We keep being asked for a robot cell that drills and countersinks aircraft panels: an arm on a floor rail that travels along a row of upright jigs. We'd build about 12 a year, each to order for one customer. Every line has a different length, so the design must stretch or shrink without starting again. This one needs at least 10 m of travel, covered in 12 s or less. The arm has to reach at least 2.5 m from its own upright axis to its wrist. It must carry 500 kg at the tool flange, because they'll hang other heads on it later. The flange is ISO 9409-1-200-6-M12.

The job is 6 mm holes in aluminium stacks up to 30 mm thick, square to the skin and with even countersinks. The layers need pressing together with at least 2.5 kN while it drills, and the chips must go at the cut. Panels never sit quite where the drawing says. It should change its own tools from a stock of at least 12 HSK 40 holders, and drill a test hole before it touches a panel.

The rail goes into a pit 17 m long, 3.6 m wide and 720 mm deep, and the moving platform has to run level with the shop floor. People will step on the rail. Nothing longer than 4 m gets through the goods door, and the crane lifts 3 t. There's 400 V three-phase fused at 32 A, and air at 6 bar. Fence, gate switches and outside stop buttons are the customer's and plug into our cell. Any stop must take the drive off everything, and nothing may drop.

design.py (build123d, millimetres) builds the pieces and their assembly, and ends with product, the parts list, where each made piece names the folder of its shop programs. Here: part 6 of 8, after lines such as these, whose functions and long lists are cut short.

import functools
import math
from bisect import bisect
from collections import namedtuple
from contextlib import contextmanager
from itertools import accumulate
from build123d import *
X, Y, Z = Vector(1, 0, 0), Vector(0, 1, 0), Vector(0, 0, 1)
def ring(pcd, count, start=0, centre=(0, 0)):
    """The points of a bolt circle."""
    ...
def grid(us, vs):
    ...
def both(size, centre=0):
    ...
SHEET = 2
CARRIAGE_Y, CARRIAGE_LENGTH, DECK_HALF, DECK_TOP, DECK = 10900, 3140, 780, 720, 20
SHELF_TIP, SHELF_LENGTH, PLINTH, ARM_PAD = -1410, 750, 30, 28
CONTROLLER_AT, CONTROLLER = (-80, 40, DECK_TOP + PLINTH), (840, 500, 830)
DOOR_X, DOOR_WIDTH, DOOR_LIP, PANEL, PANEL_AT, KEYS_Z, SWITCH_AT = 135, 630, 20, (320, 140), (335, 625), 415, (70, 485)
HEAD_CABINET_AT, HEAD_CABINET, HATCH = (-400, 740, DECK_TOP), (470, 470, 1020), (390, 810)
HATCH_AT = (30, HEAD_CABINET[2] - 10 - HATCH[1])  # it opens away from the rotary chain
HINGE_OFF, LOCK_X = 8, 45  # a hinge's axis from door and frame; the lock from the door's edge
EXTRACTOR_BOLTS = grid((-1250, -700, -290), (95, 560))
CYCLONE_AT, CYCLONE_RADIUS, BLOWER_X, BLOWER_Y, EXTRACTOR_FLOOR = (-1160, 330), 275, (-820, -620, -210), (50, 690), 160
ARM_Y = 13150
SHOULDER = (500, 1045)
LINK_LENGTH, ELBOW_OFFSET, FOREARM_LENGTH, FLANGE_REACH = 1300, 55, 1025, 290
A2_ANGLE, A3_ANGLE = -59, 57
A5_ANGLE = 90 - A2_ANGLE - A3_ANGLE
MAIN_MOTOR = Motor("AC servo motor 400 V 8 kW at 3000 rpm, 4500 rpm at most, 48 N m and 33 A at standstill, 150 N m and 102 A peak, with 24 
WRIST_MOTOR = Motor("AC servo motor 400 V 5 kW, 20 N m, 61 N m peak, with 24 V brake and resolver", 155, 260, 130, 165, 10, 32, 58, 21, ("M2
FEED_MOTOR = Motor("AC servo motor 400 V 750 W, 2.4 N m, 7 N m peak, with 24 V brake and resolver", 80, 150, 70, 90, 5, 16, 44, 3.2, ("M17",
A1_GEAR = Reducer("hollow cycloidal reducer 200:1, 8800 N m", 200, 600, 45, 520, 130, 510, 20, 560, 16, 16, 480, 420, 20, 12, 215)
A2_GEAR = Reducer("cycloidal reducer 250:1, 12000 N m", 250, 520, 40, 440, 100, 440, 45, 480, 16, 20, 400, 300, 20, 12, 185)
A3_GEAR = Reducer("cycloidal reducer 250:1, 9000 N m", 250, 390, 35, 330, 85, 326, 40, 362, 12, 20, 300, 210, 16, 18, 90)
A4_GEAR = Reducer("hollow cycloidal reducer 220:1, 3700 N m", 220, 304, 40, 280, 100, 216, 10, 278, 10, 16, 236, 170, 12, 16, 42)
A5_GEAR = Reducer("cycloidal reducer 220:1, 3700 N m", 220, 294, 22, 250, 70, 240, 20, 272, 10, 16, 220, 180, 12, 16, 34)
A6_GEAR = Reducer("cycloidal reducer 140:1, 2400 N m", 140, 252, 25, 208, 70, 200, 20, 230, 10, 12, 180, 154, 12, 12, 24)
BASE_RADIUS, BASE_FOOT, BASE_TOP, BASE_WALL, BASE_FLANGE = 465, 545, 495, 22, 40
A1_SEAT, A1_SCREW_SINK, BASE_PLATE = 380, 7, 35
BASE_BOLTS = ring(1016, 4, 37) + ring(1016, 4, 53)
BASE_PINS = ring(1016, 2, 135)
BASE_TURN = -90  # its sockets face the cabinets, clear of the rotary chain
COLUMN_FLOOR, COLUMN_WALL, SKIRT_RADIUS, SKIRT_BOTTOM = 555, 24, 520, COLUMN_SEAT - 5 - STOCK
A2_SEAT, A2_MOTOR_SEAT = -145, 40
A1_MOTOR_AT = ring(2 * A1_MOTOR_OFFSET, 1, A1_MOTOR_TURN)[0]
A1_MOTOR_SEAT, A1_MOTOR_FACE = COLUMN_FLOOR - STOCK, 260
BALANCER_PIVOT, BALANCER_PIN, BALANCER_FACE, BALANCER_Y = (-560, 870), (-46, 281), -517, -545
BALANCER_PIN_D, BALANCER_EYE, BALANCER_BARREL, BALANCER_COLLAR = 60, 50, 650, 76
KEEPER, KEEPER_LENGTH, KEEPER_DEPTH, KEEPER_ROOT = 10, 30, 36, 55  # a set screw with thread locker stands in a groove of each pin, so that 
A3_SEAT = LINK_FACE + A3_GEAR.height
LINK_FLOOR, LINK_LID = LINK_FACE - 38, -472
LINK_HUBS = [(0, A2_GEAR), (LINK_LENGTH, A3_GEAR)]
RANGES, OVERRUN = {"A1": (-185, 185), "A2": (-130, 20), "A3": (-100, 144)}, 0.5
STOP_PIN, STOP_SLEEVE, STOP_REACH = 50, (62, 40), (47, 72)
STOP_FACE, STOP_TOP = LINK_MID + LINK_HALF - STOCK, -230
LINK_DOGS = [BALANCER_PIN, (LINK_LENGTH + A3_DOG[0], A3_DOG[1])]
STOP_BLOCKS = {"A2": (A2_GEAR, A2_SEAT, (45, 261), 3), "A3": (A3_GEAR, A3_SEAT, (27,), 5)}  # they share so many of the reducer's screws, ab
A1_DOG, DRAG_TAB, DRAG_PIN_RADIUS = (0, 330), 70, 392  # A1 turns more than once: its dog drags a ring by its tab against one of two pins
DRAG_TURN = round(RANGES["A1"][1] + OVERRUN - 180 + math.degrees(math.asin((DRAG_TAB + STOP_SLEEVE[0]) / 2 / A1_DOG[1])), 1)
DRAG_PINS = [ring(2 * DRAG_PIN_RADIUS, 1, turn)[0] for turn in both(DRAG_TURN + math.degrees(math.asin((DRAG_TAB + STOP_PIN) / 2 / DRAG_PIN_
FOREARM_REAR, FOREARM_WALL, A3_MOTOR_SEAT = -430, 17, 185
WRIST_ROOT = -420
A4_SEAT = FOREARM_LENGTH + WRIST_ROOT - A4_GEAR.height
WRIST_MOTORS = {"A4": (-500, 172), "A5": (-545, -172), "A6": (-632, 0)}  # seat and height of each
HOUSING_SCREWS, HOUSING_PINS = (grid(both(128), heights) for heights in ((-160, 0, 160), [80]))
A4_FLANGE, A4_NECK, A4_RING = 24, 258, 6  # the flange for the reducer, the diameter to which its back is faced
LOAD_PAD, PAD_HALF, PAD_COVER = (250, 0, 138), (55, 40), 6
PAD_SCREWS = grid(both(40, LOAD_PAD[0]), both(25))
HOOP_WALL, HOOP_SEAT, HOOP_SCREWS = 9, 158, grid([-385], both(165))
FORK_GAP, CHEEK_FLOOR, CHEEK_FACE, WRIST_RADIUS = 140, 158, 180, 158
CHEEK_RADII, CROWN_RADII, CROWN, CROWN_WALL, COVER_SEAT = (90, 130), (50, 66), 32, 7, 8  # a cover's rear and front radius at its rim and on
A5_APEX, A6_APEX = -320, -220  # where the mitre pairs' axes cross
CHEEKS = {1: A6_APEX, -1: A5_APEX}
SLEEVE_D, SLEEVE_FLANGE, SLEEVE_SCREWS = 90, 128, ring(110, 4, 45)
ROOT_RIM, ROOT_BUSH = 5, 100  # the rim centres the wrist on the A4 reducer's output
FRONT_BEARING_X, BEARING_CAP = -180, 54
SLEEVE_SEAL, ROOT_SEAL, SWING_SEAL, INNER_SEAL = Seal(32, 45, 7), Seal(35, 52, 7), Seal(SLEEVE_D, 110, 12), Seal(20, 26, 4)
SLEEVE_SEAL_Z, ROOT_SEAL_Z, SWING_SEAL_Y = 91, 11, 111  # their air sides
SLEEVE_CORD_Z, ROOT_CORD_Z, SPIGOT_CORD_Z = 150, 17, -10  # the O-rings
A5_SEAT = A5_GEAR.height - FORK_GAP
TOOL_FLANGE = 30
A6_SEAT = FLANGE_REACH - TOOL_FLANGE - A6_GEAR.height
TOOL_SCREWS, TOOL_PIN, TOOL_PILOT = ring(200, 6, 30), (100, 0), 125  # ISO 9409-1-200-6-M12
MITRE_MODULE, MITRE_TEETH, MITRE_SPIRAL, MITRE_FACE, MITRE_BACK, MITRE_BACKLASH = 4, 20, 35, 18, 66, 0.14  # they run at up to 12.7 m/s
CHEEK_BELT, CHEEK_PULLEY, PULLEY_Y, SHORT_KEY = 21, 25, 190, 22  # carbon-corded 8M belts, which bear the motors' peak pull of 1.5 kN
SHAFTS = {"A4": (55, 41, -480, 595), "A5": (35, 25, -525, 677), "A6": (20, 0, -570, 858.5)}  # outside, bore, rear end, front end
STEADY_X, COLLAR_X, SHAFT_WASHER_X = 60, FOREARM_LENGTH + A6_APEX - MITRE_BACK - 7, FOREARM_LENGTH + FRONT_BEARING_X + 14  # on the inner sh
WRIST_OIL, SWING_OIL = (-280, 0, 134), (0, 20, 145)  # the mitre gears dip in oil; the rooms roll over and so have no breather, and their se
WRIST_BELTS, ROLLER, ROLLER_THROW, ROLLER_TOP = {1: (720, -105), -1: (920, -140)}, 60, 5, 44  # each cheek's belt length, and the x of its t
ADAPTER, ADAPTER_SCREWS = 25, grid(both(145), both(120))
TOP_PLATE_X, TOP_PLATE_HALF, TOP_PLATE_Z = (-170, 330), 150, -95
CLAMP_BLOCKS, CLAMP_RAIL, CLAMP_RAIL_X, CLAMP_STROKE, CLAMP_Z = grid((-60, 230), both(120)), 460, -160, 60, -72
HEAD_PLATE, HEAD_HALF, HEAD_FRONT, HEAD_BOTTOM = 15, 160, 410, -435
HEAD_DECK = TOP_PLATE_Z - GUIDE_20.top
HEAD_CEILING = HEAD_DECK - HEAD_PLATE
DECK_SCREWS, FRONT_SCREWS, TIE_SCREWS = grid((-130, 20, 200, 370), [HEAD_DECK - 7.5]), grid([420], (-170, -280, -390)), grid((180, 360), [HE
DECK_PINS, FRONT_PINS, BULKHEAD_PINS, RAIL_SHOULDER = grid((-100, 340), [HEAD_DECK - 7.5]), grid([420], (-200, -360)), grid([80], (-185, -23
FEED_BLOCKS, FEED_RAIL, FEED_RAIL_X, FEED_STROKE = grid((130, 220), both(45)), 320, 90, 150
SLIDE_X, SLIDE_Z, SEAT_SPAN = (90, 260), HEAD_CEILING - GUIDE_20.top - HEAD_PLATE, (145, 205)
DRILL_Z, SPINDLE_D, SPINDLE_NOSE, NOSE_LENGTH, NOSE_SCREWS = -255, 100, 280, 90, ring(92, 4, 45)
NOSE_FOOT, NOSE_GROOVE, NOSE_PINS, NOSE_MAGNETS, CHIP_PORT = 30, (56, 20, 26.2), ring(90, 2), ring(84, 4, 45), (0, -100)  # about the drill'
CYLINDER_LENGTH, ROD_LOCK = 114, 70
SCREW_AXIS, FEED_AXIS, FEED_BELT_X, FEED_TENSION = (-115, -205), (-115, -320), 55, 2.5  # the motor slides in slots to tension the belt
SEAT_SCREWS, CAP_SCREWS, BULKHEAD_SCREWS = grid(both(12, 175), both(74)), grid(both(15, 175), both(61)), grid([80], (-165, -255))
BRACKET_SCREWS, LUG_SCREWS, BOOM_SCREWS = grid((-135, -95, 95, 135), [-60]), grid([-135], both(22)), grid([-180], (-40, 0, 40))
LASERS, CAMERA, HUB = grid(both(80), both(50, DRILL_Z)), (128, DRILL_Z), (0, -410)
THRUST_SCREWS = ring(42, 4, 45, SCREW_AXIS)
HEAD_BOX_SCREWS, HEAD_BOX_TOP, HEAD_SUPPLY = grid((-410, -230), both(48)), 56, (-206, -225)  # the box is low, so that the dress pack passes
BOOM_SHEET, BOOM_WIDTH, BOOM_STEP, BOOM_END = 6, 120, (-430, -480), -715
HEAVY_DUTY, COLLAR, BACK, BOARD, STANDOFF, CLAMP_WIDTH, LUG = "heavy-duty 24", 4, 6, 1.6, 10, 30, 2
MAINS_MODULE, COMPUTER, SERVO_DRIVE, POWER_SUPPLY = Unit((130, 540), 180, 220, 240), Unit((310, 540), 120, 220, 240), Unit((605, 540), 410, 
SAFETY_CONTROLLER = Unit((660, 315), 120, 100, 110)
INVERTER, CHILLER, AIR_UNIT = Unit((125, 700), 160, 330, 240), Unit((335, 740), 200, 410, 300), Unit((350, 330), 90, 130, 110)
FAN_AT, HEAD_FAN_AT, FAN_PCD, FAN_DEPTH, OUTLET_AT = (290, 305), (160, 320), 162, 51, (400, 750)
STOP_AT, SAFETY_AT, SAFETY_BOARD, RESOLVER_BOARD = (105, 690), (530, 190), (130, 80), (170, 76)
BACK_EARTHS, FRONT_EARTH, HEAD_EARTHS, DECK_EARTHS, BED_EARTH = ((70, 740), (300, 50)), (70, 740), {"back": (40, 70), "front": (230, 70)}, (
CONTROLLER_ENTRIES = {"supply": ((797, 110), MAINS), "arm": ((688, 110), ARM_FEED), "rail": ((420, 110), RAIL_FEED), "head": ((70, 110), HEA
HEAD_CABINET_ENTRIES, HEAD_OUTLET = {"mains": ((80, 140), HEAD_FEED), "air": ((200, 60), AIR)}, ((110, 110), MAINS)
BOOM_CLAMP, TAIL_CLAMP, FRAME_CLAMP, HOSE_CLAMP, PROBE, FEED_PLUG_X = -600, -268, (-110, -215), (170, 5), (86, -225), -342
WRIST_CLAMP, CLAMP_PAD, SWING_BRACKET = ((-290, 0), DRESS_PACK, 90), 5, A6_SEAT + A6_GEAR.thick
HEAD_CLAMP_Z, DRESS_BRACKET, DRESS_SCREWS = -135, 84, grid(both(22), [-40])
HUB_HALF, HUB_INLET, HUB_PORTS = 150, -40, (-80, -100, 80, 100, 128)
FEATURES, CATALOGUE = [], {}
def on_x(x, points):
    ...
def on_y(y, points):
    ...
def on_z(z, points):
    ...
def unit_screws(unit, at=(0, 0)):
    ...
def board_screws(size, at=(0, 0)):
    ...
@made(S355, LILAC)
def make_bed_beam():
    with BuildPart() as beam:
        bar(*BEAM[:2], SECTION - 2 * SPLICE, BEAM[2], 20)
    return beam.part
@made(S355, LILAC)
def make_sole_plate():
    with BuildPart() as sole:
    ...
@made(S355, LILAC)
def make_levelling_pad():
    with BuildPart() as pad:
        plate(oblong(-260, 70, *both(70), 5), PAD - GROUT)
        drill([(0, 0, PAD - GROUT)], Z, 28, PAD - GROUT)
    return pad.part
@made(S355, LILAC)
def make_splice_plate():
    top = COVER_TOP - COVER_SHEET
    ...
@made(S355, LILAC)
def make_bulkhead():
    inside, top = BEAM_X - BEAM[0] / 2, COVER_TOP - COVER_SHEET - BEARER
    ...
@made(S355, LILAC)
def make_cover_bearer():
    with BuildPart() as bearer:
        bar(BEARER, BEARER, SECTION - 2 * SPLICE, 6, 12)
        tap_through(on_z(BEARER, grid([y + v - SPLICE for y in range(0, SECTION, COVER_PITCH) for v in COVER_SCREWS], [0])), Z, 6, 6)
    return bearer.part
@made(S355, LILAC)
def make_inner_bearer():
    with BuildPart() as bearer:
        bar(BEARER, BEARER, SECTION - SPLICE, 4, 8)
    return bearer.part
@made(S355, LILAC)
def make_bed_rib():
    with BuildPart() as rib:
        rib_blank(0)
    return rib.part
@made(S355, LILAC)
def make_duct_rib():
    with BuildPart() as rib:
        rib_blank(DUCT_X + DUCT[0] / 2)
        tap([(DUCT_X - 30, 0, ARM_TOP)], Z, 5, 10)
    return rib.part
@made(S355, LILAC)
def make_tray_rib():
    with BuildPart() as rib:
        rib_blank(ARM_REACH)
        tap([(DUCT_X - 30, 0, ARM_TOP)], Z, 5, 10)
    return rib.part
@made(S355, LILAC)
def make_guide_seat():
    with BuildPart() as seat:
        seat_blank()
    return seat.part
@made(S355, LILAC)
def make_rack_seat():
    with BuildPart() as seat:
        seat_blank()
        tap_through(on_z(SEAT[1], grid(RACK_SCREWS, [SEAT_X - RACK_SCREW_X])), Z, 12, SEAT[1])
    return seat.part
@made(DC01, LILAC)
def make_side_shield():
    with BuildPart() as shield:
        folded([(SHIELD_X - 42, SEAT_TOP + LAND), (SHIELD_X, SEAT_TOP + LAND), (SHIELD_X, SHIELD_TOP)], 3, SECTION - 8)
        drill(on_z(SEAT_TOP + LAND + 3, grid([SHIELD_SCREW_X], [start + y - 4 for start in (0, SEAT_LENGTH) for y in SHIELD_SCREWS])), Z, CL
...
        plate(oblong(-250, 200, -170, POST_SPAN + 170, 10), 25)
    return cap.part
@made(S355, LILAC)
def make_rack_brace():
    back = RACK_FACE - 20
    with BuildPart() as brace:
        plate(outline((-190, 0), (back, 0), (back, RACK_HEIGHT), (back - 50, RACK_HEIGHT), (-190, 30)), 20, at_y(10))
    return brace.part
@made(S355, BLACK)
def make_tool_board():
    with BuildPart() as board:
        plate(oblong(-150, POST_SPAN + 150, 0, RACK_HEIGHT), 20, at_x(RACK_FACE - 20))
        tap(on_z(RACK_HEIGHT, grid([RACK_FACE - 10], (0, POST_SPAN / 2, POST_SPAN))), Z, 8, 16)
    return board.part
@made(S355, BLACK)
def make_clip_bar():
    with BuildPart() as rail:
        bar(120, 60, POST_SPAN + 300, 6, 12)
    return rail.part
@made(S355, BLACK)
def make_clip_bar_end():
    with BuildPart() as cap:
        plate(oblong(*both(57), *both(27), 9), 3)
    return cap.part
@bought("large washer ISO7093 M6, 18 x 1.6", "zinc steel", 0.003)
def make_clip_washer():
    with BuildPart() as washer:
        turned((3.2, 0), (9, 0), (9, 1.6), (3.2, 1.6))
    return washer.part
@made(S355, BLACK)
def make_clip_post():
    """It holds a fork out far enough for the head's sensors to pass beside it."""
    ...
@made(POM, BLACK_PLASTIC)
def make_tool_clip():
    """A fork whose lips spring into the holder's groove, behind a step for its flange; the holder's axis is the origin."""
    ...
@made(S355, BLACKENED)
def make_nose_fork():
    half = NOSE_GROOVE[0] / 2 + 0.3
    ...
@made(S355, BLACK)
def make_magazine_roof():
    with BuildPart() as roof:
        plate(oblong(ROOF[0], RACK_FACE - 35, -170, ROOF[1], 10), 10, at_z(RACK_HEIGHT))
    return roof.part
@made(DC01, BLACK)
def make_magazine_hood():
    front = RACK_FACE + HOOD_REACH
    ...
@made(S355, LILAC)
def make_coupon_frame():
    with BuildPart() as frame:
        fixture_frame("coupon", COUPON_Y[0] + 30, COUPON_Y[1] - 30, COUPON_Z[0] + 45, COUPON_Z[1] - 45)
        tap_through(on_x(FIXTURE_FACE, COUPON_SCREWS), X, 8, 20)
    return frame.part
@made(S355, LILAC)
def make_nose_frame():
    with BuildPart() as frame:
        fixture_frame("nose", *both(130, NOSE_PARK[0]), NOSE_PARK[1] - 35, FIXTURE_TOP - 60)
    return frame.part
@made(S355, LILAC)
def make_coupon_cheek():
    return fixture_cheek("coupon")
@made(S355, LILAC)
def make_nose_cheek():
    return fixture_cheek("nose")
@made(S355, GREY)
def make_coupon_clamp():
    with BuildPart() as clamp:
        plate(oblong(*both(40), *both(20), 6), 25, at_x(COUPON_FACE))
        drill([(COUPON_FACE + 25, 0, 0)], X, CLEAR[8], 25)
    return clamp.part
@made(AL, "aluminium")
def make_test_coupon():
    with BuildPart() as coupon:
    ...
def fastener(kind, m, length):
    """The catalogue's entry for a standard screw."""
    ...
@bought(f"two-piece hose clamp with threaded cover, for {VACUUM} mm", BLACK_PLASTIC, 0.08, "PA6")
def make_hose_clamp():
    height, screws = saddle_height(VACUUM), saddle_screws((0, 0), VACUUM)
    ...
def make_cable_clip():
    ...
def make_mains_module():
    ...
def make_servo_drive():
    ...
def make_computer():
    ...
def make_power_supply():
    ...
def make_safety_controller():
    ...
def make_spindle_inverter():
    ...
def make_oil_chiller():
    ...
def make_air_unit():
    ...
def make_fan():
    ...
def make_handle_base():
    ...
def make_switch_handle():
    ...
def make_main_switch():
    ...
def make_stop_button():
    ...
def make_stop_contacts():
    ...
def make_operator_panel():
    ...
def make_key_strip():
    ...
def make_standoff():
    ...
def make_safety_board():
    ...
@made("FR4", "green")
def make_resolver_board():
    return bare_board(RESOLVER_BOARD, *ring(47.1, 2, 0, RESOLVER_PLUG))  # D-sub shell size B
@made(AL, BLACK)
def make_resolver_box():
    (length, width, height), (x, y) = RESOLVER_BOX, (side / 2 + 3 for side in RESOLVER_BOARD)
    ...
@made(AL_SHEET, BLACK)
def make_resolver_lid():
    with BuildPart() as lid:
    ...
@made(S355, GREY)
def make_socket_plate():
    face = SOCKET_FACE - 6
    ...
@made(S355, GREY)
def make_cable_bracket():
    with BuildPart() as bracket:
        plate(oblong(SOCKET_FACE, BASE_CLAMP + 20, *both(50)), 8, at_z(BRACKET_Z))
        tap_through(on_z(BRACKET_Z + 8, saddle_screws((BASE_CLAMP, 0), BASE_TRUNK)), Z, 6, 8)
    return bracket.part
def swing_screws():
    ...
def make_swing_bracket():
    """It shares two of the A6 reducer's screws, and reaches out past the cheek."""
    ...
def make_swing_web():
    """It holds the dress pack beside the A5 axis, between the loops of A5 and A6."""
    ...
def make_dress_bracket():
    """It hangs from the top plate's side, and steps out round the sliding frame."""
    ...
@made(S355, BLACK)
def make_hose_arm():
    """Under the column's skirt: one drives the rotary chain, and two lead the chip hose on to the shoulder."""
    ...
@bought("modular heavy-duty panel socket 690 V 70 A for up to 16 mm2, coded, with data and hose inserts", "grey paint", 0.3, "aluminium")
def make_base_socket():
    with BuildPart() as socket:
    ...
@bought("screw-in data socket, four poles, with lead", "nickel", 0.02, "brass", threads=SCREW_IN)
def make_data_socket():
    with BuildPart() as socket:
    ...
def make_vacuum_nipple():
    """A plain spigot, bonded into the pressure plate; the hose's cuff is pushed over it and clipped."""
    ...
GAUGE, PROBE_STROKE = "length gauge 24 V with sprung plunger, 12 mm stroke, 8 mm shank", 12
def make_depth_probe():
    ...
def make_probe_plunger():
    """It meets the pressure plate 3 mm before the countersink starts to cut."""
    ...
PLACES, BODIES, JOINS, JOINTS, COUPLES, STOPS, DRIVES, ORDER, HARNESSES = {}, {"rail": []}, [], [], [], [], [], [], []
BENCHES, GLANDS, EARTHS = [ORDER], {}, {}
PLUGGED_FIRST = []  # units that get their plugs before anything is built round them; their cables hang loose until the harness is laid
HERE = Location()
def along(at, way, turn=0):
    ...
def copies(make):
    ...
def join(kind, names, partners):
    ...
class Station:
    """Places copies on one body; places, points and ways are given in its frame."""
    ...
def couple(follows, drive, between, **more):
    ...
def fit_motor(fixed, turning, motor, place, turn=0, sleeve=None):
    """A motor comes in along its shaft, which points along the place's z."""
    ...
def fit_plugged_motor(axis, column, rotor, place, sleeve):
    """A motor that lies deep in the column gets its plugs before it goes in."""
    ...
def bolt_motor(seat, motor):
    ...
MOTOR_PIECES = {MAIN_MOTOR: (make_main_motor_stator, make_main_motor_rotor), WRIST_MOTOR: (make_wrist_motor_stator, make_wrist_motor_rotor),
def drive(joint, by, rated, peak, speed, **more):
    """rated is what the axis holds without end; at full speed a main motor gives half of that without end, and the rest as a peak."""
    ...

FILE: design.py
def lay_cabinet(place, name, size, parts, entries, earth, fit_out):
    """The back is fitted out on the bench, and then screwed into the welded case."""
    floor, shell, side, frame, back, front = parts
    with place.aside(name, Z, 1100):
        walls = place.put(shell)
        for make, way in ((floor, -Z), (side, -X), (frame, Y), (front, -Y)):
            place.put(make, way=way, weld=walls)
        place.earth_screw(f"{name} case", *earth)
        with place.aside(f"{name} back", Y, 400):
            place.put(back)
            fit_out(place.at(along((0, size[1] - BACK, 0), -Y)))
            GLANDS[name] = {key: fit_entry(place.at(along((x, size[1], z), Y)), d) for key, ((x, z), d) in entries.items()}
        place.screws(on_y(size[1], back_screws(size)), Y, 6, 12, "Button screw")
    for x, y in cabinet_bolts(size):
        place.screws([(x, y, 4)], Z, 10, 20, then=[Y * (120 - y), Vector(size[0] / 2 - x, 0, 260), -Y * 220, Z * 1200])


def door_swing():
    """How far a door opens until its bend meets the frame."""
    bend = 2.5 * SHEET
    x, z = HINGE_OFF + bend, DOOR_LIP - bend - HINGE_OFF
    return round(180 - math.degrees(math.atan2(z, x) - math.asin((HINGE_OFF - bend) / math.hypot(x, z))), 1)

def hang_door(opening, name, size, leaf, frame, fit_out=None, **first):
    """first: what is turned, besides its lock, before it opens."""
    pivot, keyhole = (size[0] + HINGE_OFF, 140, HINGE_OFF), Pos(LOCK_X, size[1] / 2 - 80, 0)
    door = opening.joint(name, name, pivot, Y, range=[0, door_swing()], holds_by="hand", after={f"{name} lock": 90, **first})
    key = door.at(keyhole).joint(f"{name} lock", f"{name} lock", (0, 0, 5), range=[0, 90])
    # The hinges are welded on before coating, and the open door is then lifted onto their pins
    with door.aside(name, X, 17, then=[Z * 300]):
        sheet = door.put(leaf)
        door.put(CATALOGUE[f"{leaf.title} end"], HERE, Pos(0, size[1] - SHEET, 0), way=-Z, travel=40, weld=sheet)
        JOINTS[-1]["holds_by"] = door.step(door.lay(make_door_lock, keyhole) + key.lay(make_lock_insert), Z, 50)
        join("snap", copies(make_door_lock)[-1:], sheet)
        key.put(make_lock_tongue, way=-Z, travel=30)
        key.screws([(0, 0, TONGUE_Z - 4)], -Z, 5, 8, "Button screw")
        if fit_out:
            fit_out(door)
    up = opening.way(Y)[2]
    for y in (140, size[1] - 140):
        place = along((pivot[0], y, HINGE_OFF), Y * up)
        join("weld", opening.step(opening.lay(make_hinge_pin, place * Rot(0, 0, 90 * up)) + door.lay(make_hinge_sleeve, place), Z, 50), copies(frame) + sheet)
    STOPS.extend({"joint": name, "at": at, "between": sheet + copies(frame)} for at in (0, door_swing()))
    return door


def fit_controls(door):
    door.put(make_operator_panel, Pos(*PANEL_AT, DOOR_LIP))
    door.put(make_key_strip, *(Pos(x, KEYS_Z, DOOR_LIP) for x in both(100, PANEL_AT[0])))
    door.screws(on_z(DOOR_LIP + 4, door_screws()), Z, 4, 12, "Button screw")
    door.put(make_panel_nut, *(along(p, -Z) for p in on_z(DOOR_LIP - SHEET, door_screws())), way=-Z, travel=40)
    door.put(make_cable_clip, *(along(p, -Z, 90) for p in on_z(DOOR_LIP - SHEET, [(575, 280), (130, 470)])), way=-Z, travel=40, glue=copies(make_controller_door))


def close_cabinets(control, rear):
    """The doors go on once the wiring is in. The main switch's lever lies across the controller's door until it is turned off."""
    hang_door(rear.at(Pos(HATCH_AT[0], 0, HATCH_AT[1]) * Rot(90, 0, 0)), "hatch", HATCH, make_head_cabinet_door, make_head_cabinet_front)
    switch = control.at(along(on_y(0, [SWITCH_AT])[0], -Y))
    lever, turning = switch.joint("switch", "switch lever", (0, 0, 9), -Z, range=[0, 90]), JOINTS[-1]
    door = hang_door(control.at(Pos(DOOR_X, 0, 10) * Rot(90, 0, 0)), "door", (DOOR_WIDTH, CONTROLLER[2] - 20), make_controller_door, make_controller_front, fit_controls, switch=90)
    turning["holds_by"] = switch.step(switch.lay(make_handle_base) + lever.lay(make_switch_handle), Z, 400)
    return door


def hang(wall, *units):
    for make, unit in units:
        PLUGGED_FIRST.extend(wall.put(make, Pos(*unit.at)))
        wall.screws(on_z(3, unit_screws(unit, unit.at)), Z, 5, 8, then=[Z * 300])


def fit_fan(wall, at, turn=0):
    wall.put(make_fan, Pos(*at) * Rot(0, 0, turn), travel=100)
    wall.screws(on_z(FAN_DEPTH, ring(FAN_PCD, 4, 45, at)), Z, 4, 55)


def fit_head_cabinet(wall):
    hang(wall, (make_air_unit, AIR_UNIT), (make_oil_chiller, CHILLER), (make_spindle_inverter, INVERTER))
    fit_fan(wall, HEAD_FAN_AT, 90)
    wall.earth_screw("head cabinet back", (*HEAD_EARTHS["back"], -BACK), -Z)


def fit_controller(wall):
    wall.earth_screw("controller back", BACK_EARTHS[0], Z)
    wall.earth_screw("controller outside", (*BACK_EARTHS[1], -BACK), -Z)
    hang(wall, (make_mains_module, MAINS_MODULE), (make_computer, COMPUTER), (make_servo_drive, SERVO_DRIVE), (make_power_supply, POWER_SUPPLY), (make_safety_controller, SAFETY_CONTROLLER))
    fit_fan(wall, FAN_AT)
    wall.put(make_standoff, *(Pos(*p) for p in board_screws(SAFETY_BOARD, SAFETY_AT)), travel=30)
    wall.put(make_safety_board, Pos(*SAFETY_AT, STANDOFF), travel=100)
    wall.screws(on_z(STANDOFF + BOARD, board_screws(SAFETY_BOARD, SAFETY_AT)), Z, 3, 6)


def lay_auxiliaries(car):
    shelf = car.at(Pos(0, 0, DECK_TOP))
    for k, spot in enumerate(on_z(0, DECK_EARTHS)):
        shelf.earth_screw(f"deck {k + 1}", spot, Z)
    vents = [along((x, BLOWER_Y[0], z), -Y) for x, z, top in BLOWER_VENTS]
    shelf.step(shelf.lay(make_extractor) + shelf.lay(make_extractor_bands) + shelf.lay(make_long_grille, vents[0]) + shelf.lay(make_short_grille, *vents[1:], Pos(-350, 400, 820) * Rot(0, 0, 90)), Z, 600)
    for k, outward in enumerate((-Y, Y)):
        shelf.screws(on_z(4, EXTRACTOR_BOLTS[k::2]), Z, 10, 20, "Bolt", then=[Z * 60, outward * 250])
    rear = car.at(Pos(HEAD_CABINET_AT) * Pos(*HEAD_CABINET[:2], 0) * Rot(0, 0, 180))
    lay_cabinet(rear, "head cabinet", HEAD_CABINET, (make_head_cabinet_floor, make_head_cabinet_shell, make_head_cabinet_side, make_head_cabinet_frame, make_head_cabinet_back, make_head_cabinet_front),
                HEAD_CABINET_ENTRIES, (*on_y(0, [HEAD_EARTHS["front"]]), -Y), fit_head_cabinet)
    control = car.at(Pos(CONTROLLER_AT))
    lay_cabinet(control, "controller", CONTROLLER, (make_controller_floor, make_controller_shell, make_controller_side, make_controller_frame, make_controller_back, make_controller_front),
                CONTROLLER_ENTRIES, (*on_y(BACK, [FRONT_EARTH]), Y), fit_controller)
    for place, way, wall in ((along((400, 250, CONTROLLER[2] - SHEET), -Z, 15), -Z, make_controller_shell), (along((755, BACK, 660), Y, 90), Y, make_controller_front)):
        control.put(make_cable_clip, place, way=way, travel=30, glue=copies(wall))
    control.put(make_stop_button, along(on_y(0, [STOP_AT])[0], -Y), way=-Y, travel=60)
    control.put(make_stop_contacts, along(on_y(0, [STOP_AT])[0], -Y), way=Y, travel=60)
    control.put(make_main_switch, along(on_y(0, [SWITCH_AT])[0], -Y), way=Y, travel=60)
    return control, rear


def fit_reducer(axis, pieces, fixed, moving, turning, place, output_place):
    """Case, output and input go in as one, and the case is screwed down with its stops."""
    seat, (gear, face, stops, count) = fixed.at(place), STOP_BLOCKS[axis]
    parts = seat.step(seat.lay(pieces[0]) + moving.lay(pieces[1], output_place) + turning.lay(pieces[2], place), Z, 600)
    shared = [p for turn in stops for p in stop_screws(axis, turn)]
    seat.put(pieces[3], *(Pos(0, 0, gear.thick) * Rot(0, 0, turn) for turn in stops))
    for grip, spots in ((gear.thick, [p for p in case_ring(gear) if all(math.dist(p, q) > 1 for q in shared)]), (face - STOP_TOP, shared)):
        seat.screws(on_z(grip, spots), Z, gear.case_screw, (grip + 2 * gear.case_screw - 4) // 5 * 5)
    return parts


def fit_dog(seat, make, reach, casting):
    """A stop pin with its buffer."""
    seat.put(make_stop_sleeve, Pos(0, 0, reach - STOP_SLEEVE[1]), travel=100, glue=seat.put(make, travel=100, press=casting))


def fit_bearing(rings, shaft, housing, place, way, on, into, travel=300):
    """The inner ring is pressed onto one copy, the outer set into another with retaining compound; the place is in the housing's frame."""
    inner, outer = housing.step(Station(shaft.body, housing.frame).lay(rings[0], place) + housing.lay(rings[1], place), way, travel)
    JOINS.extend(line for line in ([inner, on, "press"], [outer, into, "glue"]) if line[1])
    return inner, outer


def fit_cord(spigot, seat, z, way):
    """An O-ring is rolled over a spigot's end into its groove."""
    spigot.put(o_ring(seat), Pos(0, 0, z), way=way, travel=100)


def fit_hub(shaft, make, place, d, way, key=None, screw_z=0, travel=300):
    """A gear or pulley on its key, locked by a set screw."""
    hub = shaft.at(place)
    if key is not None:
        hub.put(make_short_key if make is make_wrist_pulley else make_wide_key if d == 25 else make_key, Pos(d / 2, 0, key), way=X, travel=15)
    names = shaft.put(make, place, way=way, travel=travel)
    m, length = (6, 8) if d >= 20 else (4, 6)
    hub.put(fastener("Set screw", m, length), along((0, d / 2 + length, screw_z), Y), way=Y, travel=30)
    return names[0]


def lay_main_axes(car):
    base = car.at(Pos(0, ARM_Y - CARRIAGE_Y, DECK_TOP + ARM_PAD) * Rot(0, 0, 180))
    column = base.joint("A1", "column", (0, 0, A1_SEAT), range=list(RANGES["A1"]))
    drag = base.joint("A1 stop", "drag ring", (0, 0, A1_SEAT + A1_GEAR.thick + 12), range=list(both(DRAG_TURN)), lifts_off=True)
    motor = along((*A1_MOTOR_AT, A1_MOTOR_SEAT), -Z)
    rotor = column.joint("A1 motor", "A1 rotor", motor.position)
    foot = base.at(Rot(0, 0, BASE_TURN))
    foot.put(make_dowel_pin, *(Pos(x, y, -22) for x, y in BASE_PINS), press=["Arm pad-3", "Arm pad-1"])
    with base.aside("base and column", Z, 1500):
        fit_dog(column.at(along((*A1_DOG, SKIRT_BOTTOM), -Z)), make_long_stop_pin, STOP_REACH[1], column.put(make_rotating_column))
        with base.aside("A1 reducer", -Z, 300):
            case, output, sleeve = base.step(base.lay(make_a1_reducer_case, Pos(0, 0, A1_SEAT)) + column.lay(make_a1_reducer_output, Pos(0, 0, A1_SEAT)) + rotor.lay(make_a1_reducer_input, motor), -Z, 300)
            tab = drag.put(make_drag_ring, Pos(0, 0, A1_SEAT + A1_GEAR.thick))
        column.screws(on_z(A1_SEAT + output_profile(A1_GEAR, 0)[0][1] + A1_SCREW_SINK, output_ring(A1_GEAR)), -Z, 20, 180)
        with base.aside("base", -Z, 400):
            pins = foot.put(make_drag_pin, *(Pos(p) for p in on_z(A1_SEAT, DRAG_PINS)), press=foot.put(make_base))
        STOPS.extend({"joint": "A1 stop", "at": at, "between": tab + [pin]} for at, pin in zip(both(DRAG_TURN), pins))
        base.screws(on_z(A1_SEAT - BASE_PLATE, case_ring(A1_GEAR)), -Z, 16, 60)
        fit_socket_plate(foot)
    for x, y in BASE_BOLTS:
        base.screws([(x, y, BASE_FLANGE)], Z, 24, 65, "Bolt", then=[Vector(x, y) * 0.13, Z * 150, Vector(0, y) * 0.9, Z * 900])
    drive("A1", fit_plugged_motor("A1", column, rotor, motor, sleeve), 7600, 22000, 90)
    couple("A1 motor", "A1", [sleeve, output], ratio=-A1_GEAR.ratio, unit=True)

    link = column.at(Pos(SHOULDER[0], 0, SHOULDER[1]) * Rot(0, A2_ANGLE, 0)).joint("A2", "link arm", (0, A2_SEAT, 0), Y, range=[end - A2_ANGLE for end in RANGES["A2"]])
    motor = along((SHOULDER[0], A2_MOTOR_SEAT, SHOULDER[1]), -Y)
    rotor = column.joint("A2 motor", "A2 rotor", motor.position, Y)
    case, output, sleeve = fit_reducer("A2", (make_a2_reducer_case, make_a2_reducer_output, make_a2_reducer_input, make_a2_stop), column, link, rotor, along((SHOULDER[0], A2_SEAT, SHOULDER[1]), -Y), along((0, A2_SEAT, 0), -Y))
    drive("A2", fit_plugged_motor("A2", column, rotor, motor, sleeve), 9600, 30000, 80)
    couple("A2 motor", "A2", [sleeve, output], ratio=A2_GEAR.ratio, unit=True)
    with link.aside("link arm", -Y, 600):
        casting = link.put(make_link_arm)
        for at in on_y(STOP_FACE, LINK_DOGS):
            fit_dog(link.at(along(at, Y)), make_stop_pin, STOP_REACH[0], casting)
    link.put(make_a2_thrust_ring, along((0, LINK_FLOOR, 0), -Y), way=-Y)
    link.screws(on_y(LINK_FLOOR - 8, output_ring(A2_GEAR)), -Y, 20, 80)

    elbow = link.at(Pos(LINK_LENGTH, 0, 0) * Rot(0, A3_ANGLE, 0) * Pos(0, 0, -ELBOW_OFFSET))
    forearm = elbow.joint("A3", "forearm", (0, A3_SEAT, ELBOW_OFFSET), Y, range=[end - A3_ANGLE for end in RANGES["A3"]])
    motor = along((0, A3_MOTOR_SEAT, ELBOW_OFFSET), -Y)
    rotor = forearm.joint("A3 motor", "A3 rotor", motor.position, Y)
    with forearm.aside("forearm", Y, 900):
        forearm.put(make_forearm)
        forearm.put(make_pad_cover, Pos(0, 0, LOAD_PAD[2]))
        forearm.screws(on_z(LOAD_PAD[2] + PAD_COVER, PAD_SCREWS), Z, 6, 16)
        case, output, sleeve = fit_reducer("A3", (make_a3_reducer_case, make_a3_reducer_output, make_a3_reducer_input, make_a3_stop), forearm, link, rotor, along((0, A3_SEAT, ELBOW_OFFSET), -Y), along((LINK_LENGTH, A3_SEAT, 0), -Y))
        drive("A3", fit_motor(forearm, rotor, MAIN_MOTOR, motor, 180, [sleeve]), 9000, 22500, 75)
    couple("A3 motor", "A3", [sleeve, output], ratio=-A3_GEAR.ratio, unit=True)
    link.put(make_a3_thrust_ring, along((LINK_LENGTH, LINK_FLOOR, 0), -Y), way=-Y)
    link.screws(on_y(LINK_FLOOR - 8, output_ring(A3_GEAR, (LINK_LENGTH, 0))), -Y, 16, 70)
    for (x, gear), lid in zip(LINK_HUBS, (make_shoulder_lid, make_elbow_lid)):
        link.put(lid, along((x, LINK_LID, 0), -Y), way=-Y)
        link.screws(on_y(LINK_LID - 8, lid_screws(gear, x)), -Y, 6, 20, "Button screw")
    return foot, column, link, forearm


def lay_balancer(column, link):
    span = balancer_span(A2_ANGLE)
    pins = [column.at(along((BALANCER_PIVOT[0], BALANCER_FACE, BALANCER_PIVOT[1]), -Y)), link.at(along((BALANCER_PIN[0], BALANCER_FACE, BALANCER_PIN[1]), -Y))]
    for pin, casting in zip(pins, ("Rotating column-1", "Link arm-1")):
        pin.put(make_balancer_pin, press=[casting])
        pin.screws([(0, KEEPER_ROOT / 2 + KEEPER_LENGTH, -KEEPER_DEPTH)], Y, KEEPER, KEEPER_LENGTH, "Set screw", then=[Y * 20])
    pivot = column.at(along((BALANCER_PIVOT[0], BALANCER_Y, BALANCER_PIVOT[1]), -Y, math.degrees(math.atan2(span.Y, span.X))))
    barrel = pivot.joint("balancer pivot", "balancer barrel", range=[-35, 15])
    rod = barrel.joint("balancer stroke", "balancer rod", (BALANCER_BARREL, 0, 0), X, "slide", range=[BALANCER_CLOSED - span.length, BALANCER_CLOSED + BALANCER_STROKE - span.length])
    parts = barrel.step(barrel.lay(make_balancer_barrel) + rod.lay(make_balancer_rod, Pos(span.length, 0, 0)), Z, 400)
    STOPS.extend({"joint": "balancer stroke", "at": at, "between": parts[:2]} for at in JOINTS[-1]["range"])
    for pin in pins:
        pin.put(make_pin_washer, Pos(0, 0, PIN_END))
        pin.screws([(0, 0, PIN_END + 6)], Z, 12, 25)
    return {"between": ["balancer rod", "link arm"], "at": rod.point((span.length, 0, 0)), "axis": rod.way(Z)}


def fit_pulley_shaft(sleeve, shaft, make, housing, bearings):
    """A shaft in the two bearings of its housing, with a pulley on its outer end."""
    rings = (make_sleeve_bearing_inner, make_sleeve_bearing_outer)
    first = fit_bearing(rings, shaft, sleeve, Pos(0, 0, bearings[0]), -Z, None, housing)
    spindle = shaft.put(make, press=first[:1])[0]
    fit_bearing(rings, shaft, sleeve, Pos(0, 0, bearings[1]), Z, spindle, housing)
    return fit_hub(shaft, make_wrist_pulley, Pos(0, 0, PULLEY_Y), 25, Z, -1)


def lay_cross_shaft(wrist, shaft, name, place):
    """A mitre gear and a pulley on a shaft, in a flanged sleeve with two bearings and a seal. The shaft's frame is its own."""
    sleeve = wrist.at(place)
    with sleeve.aside(name, Z, 300):
        housing = sleeve.put(make_bearing_sleeve)
        fit_cord(sleeve, SLEEVE_D, SLEEVE_CORD_Z, -Z)
        sleeve.put(make_sleeve_seal, along((0, 0, SLEEVE_SEAL_Z), -Z), way=-Z, press=housing)
        wheel = fit_pulley_shaft(sleeve, shaft, make_cross_shaft, housing[0], SLEEVE_BEARINGS)
        gear = fit_hub(shaft, make_mitre_gear, HERE, 25, -Z, 50, 56)
    BENCHES[-1][-1] |= {"lead": MITRE_LEAD, "at": sleeve.point((0, 0, 0))}
    sleeve.screws(on_z(CHEEK_FLOOR + 10, SLEEVE_SCREWS), Z, 8, 25)
    return gear, wheel


def lay_a5_pulley(bush, shaft):
    """The driven pulley's bush goes through the cheek into the reducer's output, and its shaft is keyed in the input."""
    with bush.aside("A5 pulley", Z, 200):
        wheel = fit_pulley_shaft(bush, shaft, make_pulley_shaft, bush.put(make_pulley_bush)[0], PULLEY_BEARINGS)
        shaft.put(make_wide_key, Pos(12.5, 0, PULLEY_KEY), way=X, press=["Pulley shaft-1"])
    bush.screws(on_z(CHEEK_FLOOR + 10, SLEEVE_SCREWS), Z, 8, 25)
    return wheel


def fit_oil_plugs(housing, filler):
    for at, way in oil_ports(filler):
        housing.put(make_oil_plug, along(at, way), way=way, travel=60)


def fit_wrist_belt(wrist, axis, side, make, wheel):
    """The belt goes over the flanges slack; the roller is then turned into it on its eccentric, and clamped."""
    band = wrist.belt(make, along((CHEEKS[side], side * PULLEY_Y, 0), Y * side))
    seat = wrist.at(along(roller_screw(side), Y * side))
    roller = seat.at(Pos(ROLLER_THROW, 0, 0)).joint(f"{axis} roller", f"{axis} roller", (0, 0, PULLEY_Y - CHEEK_FLOOR))
    hub, rim = seat.step(seat.lay(make_roller_hub) + roller.lay(make_tension_roller), Z, 100)
    seat.screws([(0, 0, ROLLER_TOP - 10)], Z, 10, 50)
    couple(f"{axis} roller", f"{axis} cross shaft", [rim, wheel], belt=band, crossed=True)
    return band

def lay_wrist(forearm):
    centre, lengthwise, half_tooth_turn = forearm.at(Pos(FOREARM_LENGTH, 0, 0)), along((0, 0, 0), X), 180 / MITRE_TEETH
    wrist = centre.joint("A4", "wrist", (WRIST_ROOT, 0, 0), X, range=[-350, 350], after={"A5": -A5_ANGLE})  # as drawn the head's chain lies along the forearm; for a whole turn the wrist is first set straight
    swing = wrist.at(Rot(0, A5_ANGLE, 0)).joint("A5", "swing housing", axis=Y, range=[-120 - A5_ANGLE, 120 - A5_ANGLE])
    flange = swing.joint("A6", "flange", (A6_SEAT, 0, 0), X, range=[-350, 350])
    outer = forearm.joint("A4 shaft", "outer shaft", axis=X)
    middle, inner = (Station(wrist.body, forearm.frame).joint(f"{axis} shaft", body, axis=X) for axis, body in (("A5", "middle shaft"), ("A6", "inner shaft")))
    a5_input, a6_input = wrist.joint("A5 input", "A5 input", axis=Y), swing.joint("A6 input", "A6 input", axis=X)
    with wrist.aside("wrist", X, 1400):
        wrist.put(make_wrist_body)
        fit_oil_plugs(wrist, WRIST_OIL)
        with wrist.aside("coaxial shafts", -X, 500):
            tube = middle.put(make_middle_shaft, lengthwise)
            middle.put(make_steady_bush, along((STEADY_X, 0, 0), X), way=X, travel=700, glue=tube)
            for x, way in ((SHAFTS["A5"][2], X), (SHAFTS["A5"][3] - INNER_SEAL.width, -X)):
                middle.put(make_small_needle_bearing, along((x, 0, 0), way), way=-way, press=tube)
            middle.put(make_inner_seal, along((SHAFTS["A5"][3] - INNER_SEAL.width, 0, 0), X), way=X, press=tube)
            with wrist.aside("root bush", X, 300):
                root = wrist.at(along((WRIST_ROOT, 0, 0), X))
                bush = root.put(make_root_bush)
                fit_cord(root, ROOT_BUSH, ROOT_CORD_Z, Z)
                root.put(make_root_seal, Pos(0, 0, ROOT_SEAL_Z), press=bush)
                fit_bearing((make_root_bearing_inner, make_root_bearing_outer), middle, wrist, along((A5_APEX - MITRE_BACK, 0, 0), -X), X, tube[0], bush[0])
            a5_gear = fit_hub(middle, make_middle_mitre_gear, along((FOREARM_LENGTH + A5_APEX, 0, 0), -X), 35, X, 50, 56)
            inner.put(make_inner_shaft, lengthwise, way=X, travel=1400)
            collar = inner.put(make_shaft_collar, along((COLLAR_X, 0, 0), X), way=X)
            join("press", inner.put(make_collar_pin, Pos(COLLAR_X, 0, 0), travel=60, press=["Inner shaft-1"]), collar)
            a6_gear = fit_hub(inner, make_inner_mitre_gear, along((FOREARM_LENGTH + A6_APEX, 0, 0), -X), 20, X, 50, 56)
            inner.put(make_gear_spacer, along((FOREARM_LENGTH + A6_APEX, 0, 0), X), way=X)
        front = fit_bearing((make_front_bearing_inner, make_front_bearing_outer), inner, wrist, along((FRONT_BEARING_X, 0, 0), X), X, "Inner shaft-1", None, 500)
        inner.put(make_shaft_washer, along((SHAFT_WASHER_X, 0, 0), X), way=X)
        inner.screws([(SHAFT_WASHER_X + 3, 0, 0)], X, 8, 20, "Button screw")
        join("glue", front[1:], wrist.put(make_bearing_cap, along((FRONT_BEARING_X, 0, 0), X), way=X, glue=["Wrist body-1"]))
        with wrist.aside("swing housing", X, 600):
            swing.put(make_swing_housing)
            fit_oil_plugs(swing, SWING_OIL)
            swing.put(make_swing_seal, along((0, SWING_SEAL_Y, 0), -Y), way=Y, press=["Swing housing-1"])
            support = fit_bearing((make_swing_bearing_inner, make_swing_bearing_outer), wrist, swing, along((0, FORK_GAP - 26, 0), Y), Y, None, "Swing housing-1")
            side = along((0, A5_SEAT, 0), -Y)
            with swing.aside("A5 reducer", -Y, 300):
                a5 = swing.step(swing.lay(make_a5_reducer_case, side) + wrist.lay(make_a5_reducer_output, side) + a5_input.lay(make_a5_reducer_input, along((0, -FORK_GAP, 0), Y)), -Y, 300)
                fit_cord(swing.at(side), A5_GEAR.spigot, SPIGOT_CORD_Z, -Z)
            swing.screws(on_y(A5_SEAT - A5_GEAR.thick, case_ring(A5_GEAR)), -Y, 10, 40)
            nose = along((A6_SEAT, 0, 0), X)
            with swing.aside("A6 reducer", X, 400):
                a6 = swing.step(swing.lay(make_a6_reducer_case, nose) + flange.lay(make_a6_reducer_output, nose) + a6_input.lay(make_a6_reducer_input, nose), X, 300)
                fit_cord(swing.at(nose), A6_GEAR.spigot, SPIGOT_CORD_Z, -Z)
                last_gear = fit_hub(a6_input, make_last_mitre_gear, lengthwise, 25, -X, screw_z=56)
            swing.screws(on_x(SWING_BRACKET, [p for p in case_ring(A6_GEAR) if p not in swing_screws()]), X, 10, 45)
        crossing = {}
        for name, carrier, x, way in (("A5 cross shaft", wrist, A5_APEX, -Y), ("A6 cross shaft", wrist, A6_APEX, Y), ("A6 idler", swing, 0, Y)):
            shaft = carrier.at(along((x, 0, 0), way, half_tooth_turn)).joint(name, name, (0, 0, 120))
            crossing[name] = lay_cross_shaft(wrist, shaft, name, along((x, 0, 0), way))
        a5_wheel = lay_a5_pulley(*(part.at(along((0, 0, 0), -Y)) for part in (wrist, a5_input)))
        # The A5 reducer is screwed down only now that the bush and the opposite sleeve have centred it
        wrist.put(make_a5_thrust_ring, along((0, -CHEEK_FLOOR, 0), -Y), way=-Y)
        wrist.screws(on_y(-CHEEK_FLOOR - 6, output_ring(A5_GEAR)), -Y, 12, 45)
        belts = [fit_wrist_belt(wrist, axis, side, make, crossing[f"{axis} cross shaft"][1]) for axis, side, make in (("A5", -1, make_a5_belt), ("A6", 1, make_a6_belt))]
        for side, cover in ((1, make_left_wrist_cover), (-1, make_right_wrist_cover)):  # on liquid sealant
            wrist.put(cover, along((0, side * CHEEK_FACE, 0), Y * side), way=Y * side)
            wrist.screws(on_y(side * (CHEEK_FACE + COVER_SEAT), cheek_screws(side)), Y * side, 6, 20)
        with swing.aside("swing bracket", -Y, 100):
            swing.put(make_swing_web, way=-X, weld=swing.put(make_swing_bracket))
        swing.screws(on_x(SWING_BRACKET + 10, swing_screws()), X, 10, 55)
        flange.put(make_tool_flange, along((FLANGE_REACH - TOOL_FLANGE, 0, 0), X, 90), way=X)
        flange.screws(on_x(FLANGE_REACH - 13, output_ring(A6_GEAR)), X, 12, 35)
        root = along((A4_SEAT, 0, 0), X)
        a4 = forearm.step(forearm.lay(make_a4_reducer_case, root) + Station(wrist.body, forearm.frame).lay(make_a4_reducer_output, root) + outer.lay(make_a4_reducer_input, root), -X, 1300)
        wrist.screws(on_x(WRIST_ROOT - A4_GEAR.height + 8, output_ring(A4_GEAR)), -X, 12, 110)
        with outer.aside("outer shaft", -X, 1300):
            tube = outer.put(make_outer_shaft, lengthwise, press=a4[2:])  # a keyed transition fit
            for x, way in ((SHAFTS["A4"][2], X), (SHAFTS["A4"][3], -X)):
                outer.put(make_large_needle_bearing, along((x, 0, 0), way), way=-way, press=tube)
            outer.put(make_key, lengthwise * Pos(SHAFTS["A4"][0] / 2, 0, SHAFT_KEYS["A4"][1]), way=Y, press=tube)
    for turn in (0, 180):
        forearm.at(along((A4_SEAT - A4_FLANGE, 0, 0), -X, turn)).put(make_a4_thrust_ring, way=Y)
    for y, z in case_ring(A4_GEAR):
        forearm.screws([(A4_SEAT - A4_FLANGE - A4_RING, y, z)], -X, 10, 45, then=[Vector(0, y, z)])
    join("press", support[:1], ["Bearing sleeve-3"])  # a push fit, so that the sleeve can be drawn
    couple("A4 shaft", "A4", [a4[2], a4[1]], ratio=A4_GEAR.ratio, unit=True)
    couple("A5 input", "A5", [a5[2], a5[0]], ratio=-A5_GEAR.ratio, unit=True)
    couple("A5 cross shaft", "A5 input", [crossing["A5 cross shaft"][1], a5_wheel], belt=belts[0])
    couple("A5 shaft", "A5 cross shaft", [a5_gear, crossing["A5 cross shaft"][0]], ratio=1)
    couple("A6 input", "A6", [a6[2], a6[1]], ratio=A6_GEAR.ratio, unit=True)
    couple("A6 idler", "A6 input", [crossing["A6 idler"][0], last_gear], ratio=-1)
    couple("A6 cross shaft", "A6 idler", [crossing["A6 cross shaft"][1], crossing["A6 idler"][1]], belt=belts[1])
    couple("A6 shaft", "A6 cross shaft", [a6_gear, crossing["A6 cross shaft"][0]], ratio=1)
    lay_wrist_motors(forearm, outer, middle, inner)
    return wrist, swing, flange


def lay_wrist_motors(forearm, outer, middle, inner):
    fit_bearing((make_rear_bearing_inner, make_rear_bearing_outer), outer, forearm, along((FOREARM_REAR, 0, 0), X), -X, "Outer shaft-1", "Forearm-1")
    wheels = {axis: fit_hub(shaft, make, along((REAR_PULLEY[axis], 0, 0), X), SHAFTS[axis][0], -X, 0) for axis, shaft, make in (("A4", outer, make_outer_pulley), ("A5", middle, make_middle_pulley))}
    belts = {axis: forearm.belt(make_rear_belt, along((REAR_PULLEY[axis], 0, 0), X, math.copysign(90, WRIST_MOTORS[axis][1]))) for axis in wheels}
    start = WRIST_MOTORS["A6"][0] + 20
    coupling = fit_hub(inner, make_shaft_coupling, along((start, 0, 0), X), 20, -X, SHAFT_KEYS["A6"][0] - start, 62)
    housing = forearm.at(Plane((FOREARM_REAR, 0, 0), x_dir=-Y, z_dir=-X).location)
    housing.put(make_flange_pin, *(Pos(p) for p in on_z(-14, HOUSING_PINS)), travel=40, press=["Forearm-1"])
    housing.put(make_motor_housing)
    housing.screws(on_z(20, HOUSING_SCREWS), Z, 12, 40)
    motors = {}
    for axis, (x, z) in WRIST_MOTORS.items():
        place = along((x, 0, z), X)
        if axis == "A6":
            motors[axis] = fit_motor(forearm, inner, WRIST_MOTOR, place, 90, [coupling])
            continue
        rotor = forearm.joint(f"{axis} motor", f"{axis} rotor", place.position, X)
        with forearm.aside(f"{axis} motor", -X, 500):
            motors[axis] = fit_motor(forearm, rotor, WRIST_MOTOR, place, 90)
            wheel = fit_hub(rotor, make_motor_pulley, along((REAR_PULLEY[axis], 0, z), X), WRIST_MOTOR.shaft, X)
        spots = ring(WRIST_MOTOR.pcd, 4, 45, (0, z))
        forearm.put(make_motor_washer, *(along(p, -X) for p in on_x(x - 15, spots)), way=-X, travel=40)
        forearm.screws(on_x(x - 18, spots), -X, 8, 35)
        couple(f"{axis} motor", f"{axis} shaft", [wheel, wheels[axis]], belt=belts[axis])
    PLUGGED_FIRST.extend(stator for stator, rotor in motors.values())
    drive("A4", motors["A4"], 3500, 9200, 90)
    drive("A5", motors["A5"], 3400, 9200, 83, **{"with": "A4"})
    drive("A6", motors["A6"], 2150, 6000, 130, **{"with": "A4"})  # it turns with A5 too
    for half in (forearm, forearm.at(Rot(180, 0, 0))):
        half.put(make_motor_hoop, way=-Y, travel=50)
        half.screws(on_y(-HOOP_SEAT - 17, HOOP_SCREWS), -Y, 10, 30)


def lay_feed(frame):
    """The spindle on its slide, with ball screw, belt and servo."""
    slide = frame.joint("feed", "feed slide", (*FEED_BLOCKS[0], HEAD_CEILING), X, "slide", range=[0, FEED_STROKE])
    spindle, screw, rotor = slide.joint("spindle", "spindle", (SPINDLE_NOSE, 0, DRILL_Z), X), frame.joint("feed screw", "feed screw", (SLIDE_X[0], *SCREW_AXIS), X), frame.joint("feed motor", "feed rotor", (SLIDE_X[0], *FEED_AXIS), X)
    frame.put(make_feed_rail, *(along((FEED_RAIL_X, y, HEAD_CEILING), -Z) for y in both(FEED_BLOCKS[1][1])), way=-Z)
    frame.screws(on_z(HEAD_CEILING - 9, grid([FEED_RAIL_X + x for x in rail_screws(FEED_RAIL)], both(FEED_BLOCKS[1][1]))), -Z, 5, 20)
    with slide.aside("feed slide", X, 900):
        slide.put(make_feed_slide)
        slide.put(make_head_block, *(along(p, -Z) for p in on_z(HEAD_CEILING, FEED_BLOCKS)))
        slide.screws(on_z(SLIDE_Z + 8, block_screws(FEED_BLOCKS)), -Z, 5, 12)
        slide.put(make_spindle_seat, way=-Z)
        slide.screws(on_z(SLIDE_Z + 8, SEAT_SCREWS), Z, 6, 20)
        axis = along((0, 0, DRILL_Z), X)
        motor = slide.step(slide.lay(make_spindle_body, axis) + spindle.lay(make_spindle_rotor, axis), -Z, 300)
        PLUGGED_FIRST.append(motor[0])
        slide.put(make_spindle_cap, way=-Z)
        slide.screws(on_z(DRILL_Z - 43, CAP_SCREWS), -Z, 8, 60)
        gauge = slide.at(along((SEAT_SPAN[0], *PROBE), X))
        probe = gauge.step(gauge.lay(make_depth_probe) + gauge.joint("probe", "probe plunger", (0, 0, 85), Z, "slide", range=[-PROBE_STROKE, 0]).lay(make_probe_plunger), -Z, 400)
        gauge.put(fastener("Set screw", 4, 10), along((13.98, 0, 30), X), way=X, travel=30)
        spindle.put(make_tool, axis * Pos(0, 0, SPINDLE_NOSE), way=X, press=motor[1:])  # the drawbar pulls its taper in
    STOPS.extend({"joint": "probe", "at": at, "between": probe} for at in (-PROBE_STROKE, 0))
    drive("spindle", motor, 3, 4.5, 144000, brake=False)
    bolt, nut = frame.step(screw.lay(make_ball_screw, along((0, *SCREW_AXIS), X)) + slide.lay(make_ball_nut, along((SEAT_SPAN[1], *SCREW_AXIS), X)), X, 500)
    slide.screws(on_x(SEAT_SPAN[1] + 10, ring(38, 4, 45, SCREW_AXIS)), X, 5, 20)
    with frame.aside("feed drive", -X, 700):
        bulkhead, place = frame.put(make_feed_bulkhead), along((SLIDE_X[0], *FEED_AXIS), -X)
        fit_bearing((make_thrust_bearing_inner, make_thrust_bearing_outer), screw, frame, along((SLIDE_X[0], *SCREW_AXIS), -X), X, bolt, None)
        frame.put(make_thrust_cap, way=X)
        frame.screws(on_x(SLIDE_X[0] + 4, THRUST_SCREWS), X, 4, 12)
        drive("feed", fit_motor(frame, rotor, FEED_MOTOR, place), 2600, 7500, 250)
        bolt_motor(frame.at(place), FEED_MOTOR)
        frame.put(make_motor_nut, *(along(p, -X) for p in on_x(SLIDE_X[0] - 20, ring(FEED_MOTOR.pcd, 4, 45, FEED_AXIS))), way=-X, travel=30)
        wheels = [fit_hub(rotor, make_feed_pulley, along((FEED_BELT_X, *FEED_AXIS), -X), FEED_MOTOR.shaft, -X)]
    screw.put(make_lock_nut, along((SLIDE_X[0] - 16, *SCREW_AXIS), -X), way=-X)
    screw.put(make_small_key, along((FEED_BELT_X, *SCREW_AXIS), X) * Pos(5, 0, 0), way=Y, travel=15)
    wheels.append(fit_hub(screw, make_screw_pulley, along((FEED_BELT_X, *SCREW_AXIS), -X), 10, -X))
    couple("feed screw", "feed", [bolt, nut], ratio=-72, unit=True)
    couple("feed motor", "feed screw", wheels, belt=frame.belt(make_feed_belt, along((FEED_BELT_X, *FEED_AXIS), X, 90)))
    STOPS.extend({"joint": "feed", "at": at, "between": ["Feed slide-1", stop]} for at, stop in ((0, bulkhead[0]), (FEED_STROKE, "Pressure plate-1")))
    return slide, screw


def lay_head(flange):
    top = flange.at(Pos(FLANGE_REACH, 0, 0) * Rot(0, -90, 0))
    frame = top.joint("clamp", "head frame", (*CLAMP_BLOCKS[0], HEAD_DECK), X, "slide", range=[0, CLAMP_STROKE])
    face, rear, rails = HEAD_FRONT + 20, TOP_PLATE_X[0] - 20, both(CLAMP_BLOCKS[1][1])
    top.put(make_flange_pin, Pos(*TOOL_PIN, -11), way=-Z, press=["Tool flange-1"])
    top.put(make_pilot_ring, Pos(0, 0, -8), way=-Z)
    top.put(make_head_adapter, way=-Z)
    top.screws(on_z(13 - ADAPTER, TOOL_SCREWS), -Z, 12, 30)
    with top.aside("drilling head", -Z, 600):
        frame.put(make_head_deck)
        frame.put(make_clamp_rail, *(Pos(CLAMP_RAIL_X, y, HEAD_DECK) for y in rails))
        frame.screws(on_z(HEAD_DECK + 9, grid([CLAMP_RAIL_X + x for x in rail_screws(CLAMP_RAIL)], rails)), Z, 5, 20)
        frame.put(make_rod_lug)
        frame.screws(on_z(HEAD_CEILING - RAIL_SHOULDER, LUG_SCREWS), -Z, 10, 40)
        slide, screw = lay_feed(frame)
        front = frame.put(make_pressure_plate, way=X)
        PLUGGED_FIRST.extend(frame.put(make_vacuum_nipple, along((HEAD_FRONT, CHIP_PORT[0], DRILL_Z + CHIP_PORT[1]), -X), way=-X, travel=30, then=[-Z * 200], glue=front))
        fit_bearing((make_tail_bearing_inner, make_tail_bearing_outer), screw, frame, along((HEAD_FRONT, *SCREW_AXIS), X), X, "Ball screw-1", front[0])
        frame.put(make_head_tie, way=-Z)
        for side, y in ((1, HEAD_HALF + HEAD_PLATE), (-1, -HEAD_HALF)):
            wall = frame.put(make_head_side, Pos(0, y, 0), way=Y * side)
            pins = on_y(side * (HEAD_HALF + HEAD_PLATE), DECK_PINS + FRONT_PINS + BULKHEAD_PINS * (side < 0))
            frame.put(make_frame_pin, *(along(p, -Y * side) for p in pins), way=Y * side, travel=40, press=wall)
            frame.screws(on_y(side * (HEAD_HALF + HEAD_PLATE), DECK_SCREWS + FRONT_SCREWS + TIE_SCREWS), Y * side, 6, 25, "Button screw")
        frame.screws(on_y(-HEAD_HALF - HEAD_PLATE, BULKHEAD_SCREWS), -Y, 8, 30)
        nose = frame.at(along((face, 0, DRILL_Z), X))
        nose.put(make_frame_pin, *(Pos(x, y, -17) for x, y in NOSE_PINS), press=front)
        magnets = nose.put(make_nose_magnet, *(Pos(x, y, -6) for x, y in NOSE_MAGNETS), glue=front)
        with nose.aside("nose", Z, 200):
            join("magnet", magnets, nose.put(make_nose_foot))
            nose.put(make_nose_liner, way=-Z, travel=100, glue=copies(make_nose_foot))
            nose.put(make_nose, Pos(0, 0, NOSE_FOOT))
            nose.screws(on_z(NOSE_FOOT + 12, NOSE_SCREWS), Z, 6, 25)
        for make, spots, length in ((make_laser_sensor, LASERS, 40), (make_camera, [CAMERA], 50)):
            frame.put(make, *(along(p, X) for p in on_x(face, spots)), way=X)
            frame.screws(on_x(face + length, [p for at in spots for p in sensor_screws(at)]), X, 4, length + 10)
        frame.put(make_sensor_hub, along((face, *HUB), X), way=X)
        frame.screws(on_x(face + 30, grid(both(HUB_HALF - 8), [HUB[1]])), X, 4, 40)
        with top.aside("top plate", X, 800):
            top.put(make_head_top_plate)
            top.put(make_head_block, *(Pos(p) for p in on_z(HEAD_DECK, CLAMP_BLOCKS)), way=-Z)
            top.put(fastener("Screw", 5, 35), *(Pos(p) for p in on_z(TOP_PLATE_Z + 30, block_screws(CLAMP_BLOCKS))), travel=100)
        top.put(make_cylinder_bracket, way=-X)
        top.screws(on_x(rear, BRACKET_SCREWS), -X, 8, 35)
        place = along((rear, 0, CLAMP_Z), X)
        cylinder = top.step(top.lay(make_clamp_cylinder, place) + frame.lay(make_clamp_rod, place), -X, 300)
        top.screws(on_x(rear - CYLINDER_LENGTH, grid(both(36), both(36, CLAMP_Z))), -X, 8, 130)
        frame.put(fastener("Screw", 12, 45), along((-120, 0, CLAMP_Z), X), way=X, travel=700)
        top.put(make_head_boom, Pos(0, -BOOM_WIDTH / 2, 0))
        top.screws(on_z(0, BOOM_SCREWS), Z, 8, 20)
        top.put(make_dress_bracket, Pos(-DRESS_BRACKET / 2, 0, 0) * Rot(0, 0, -90), way=-Y)
        top.screws(on_y(-TOP_PLATE_HALF - 6, DRESS_SCREWS), -Y, 8, 20, "Button screw")
        PLUGGED_FIRST.extend(top.put(make_head_box))
        top.screws(on_z(4, HEAD_BOX_SCREWS), Z, 6, 12)
    top.screws(on_z(0, ADAPTER_SCREWS), Z, 12, 50)
    drive("clamp", cylinder, 3000, 3000, 100)  # without air, the rod lock holds the 640 N of the frame where it stands
    STOPS.extend({"joint": "clamp", "at": at, "between": cylinder} for at in (0, CLAMP_STROKE))
    return top, frame, slide
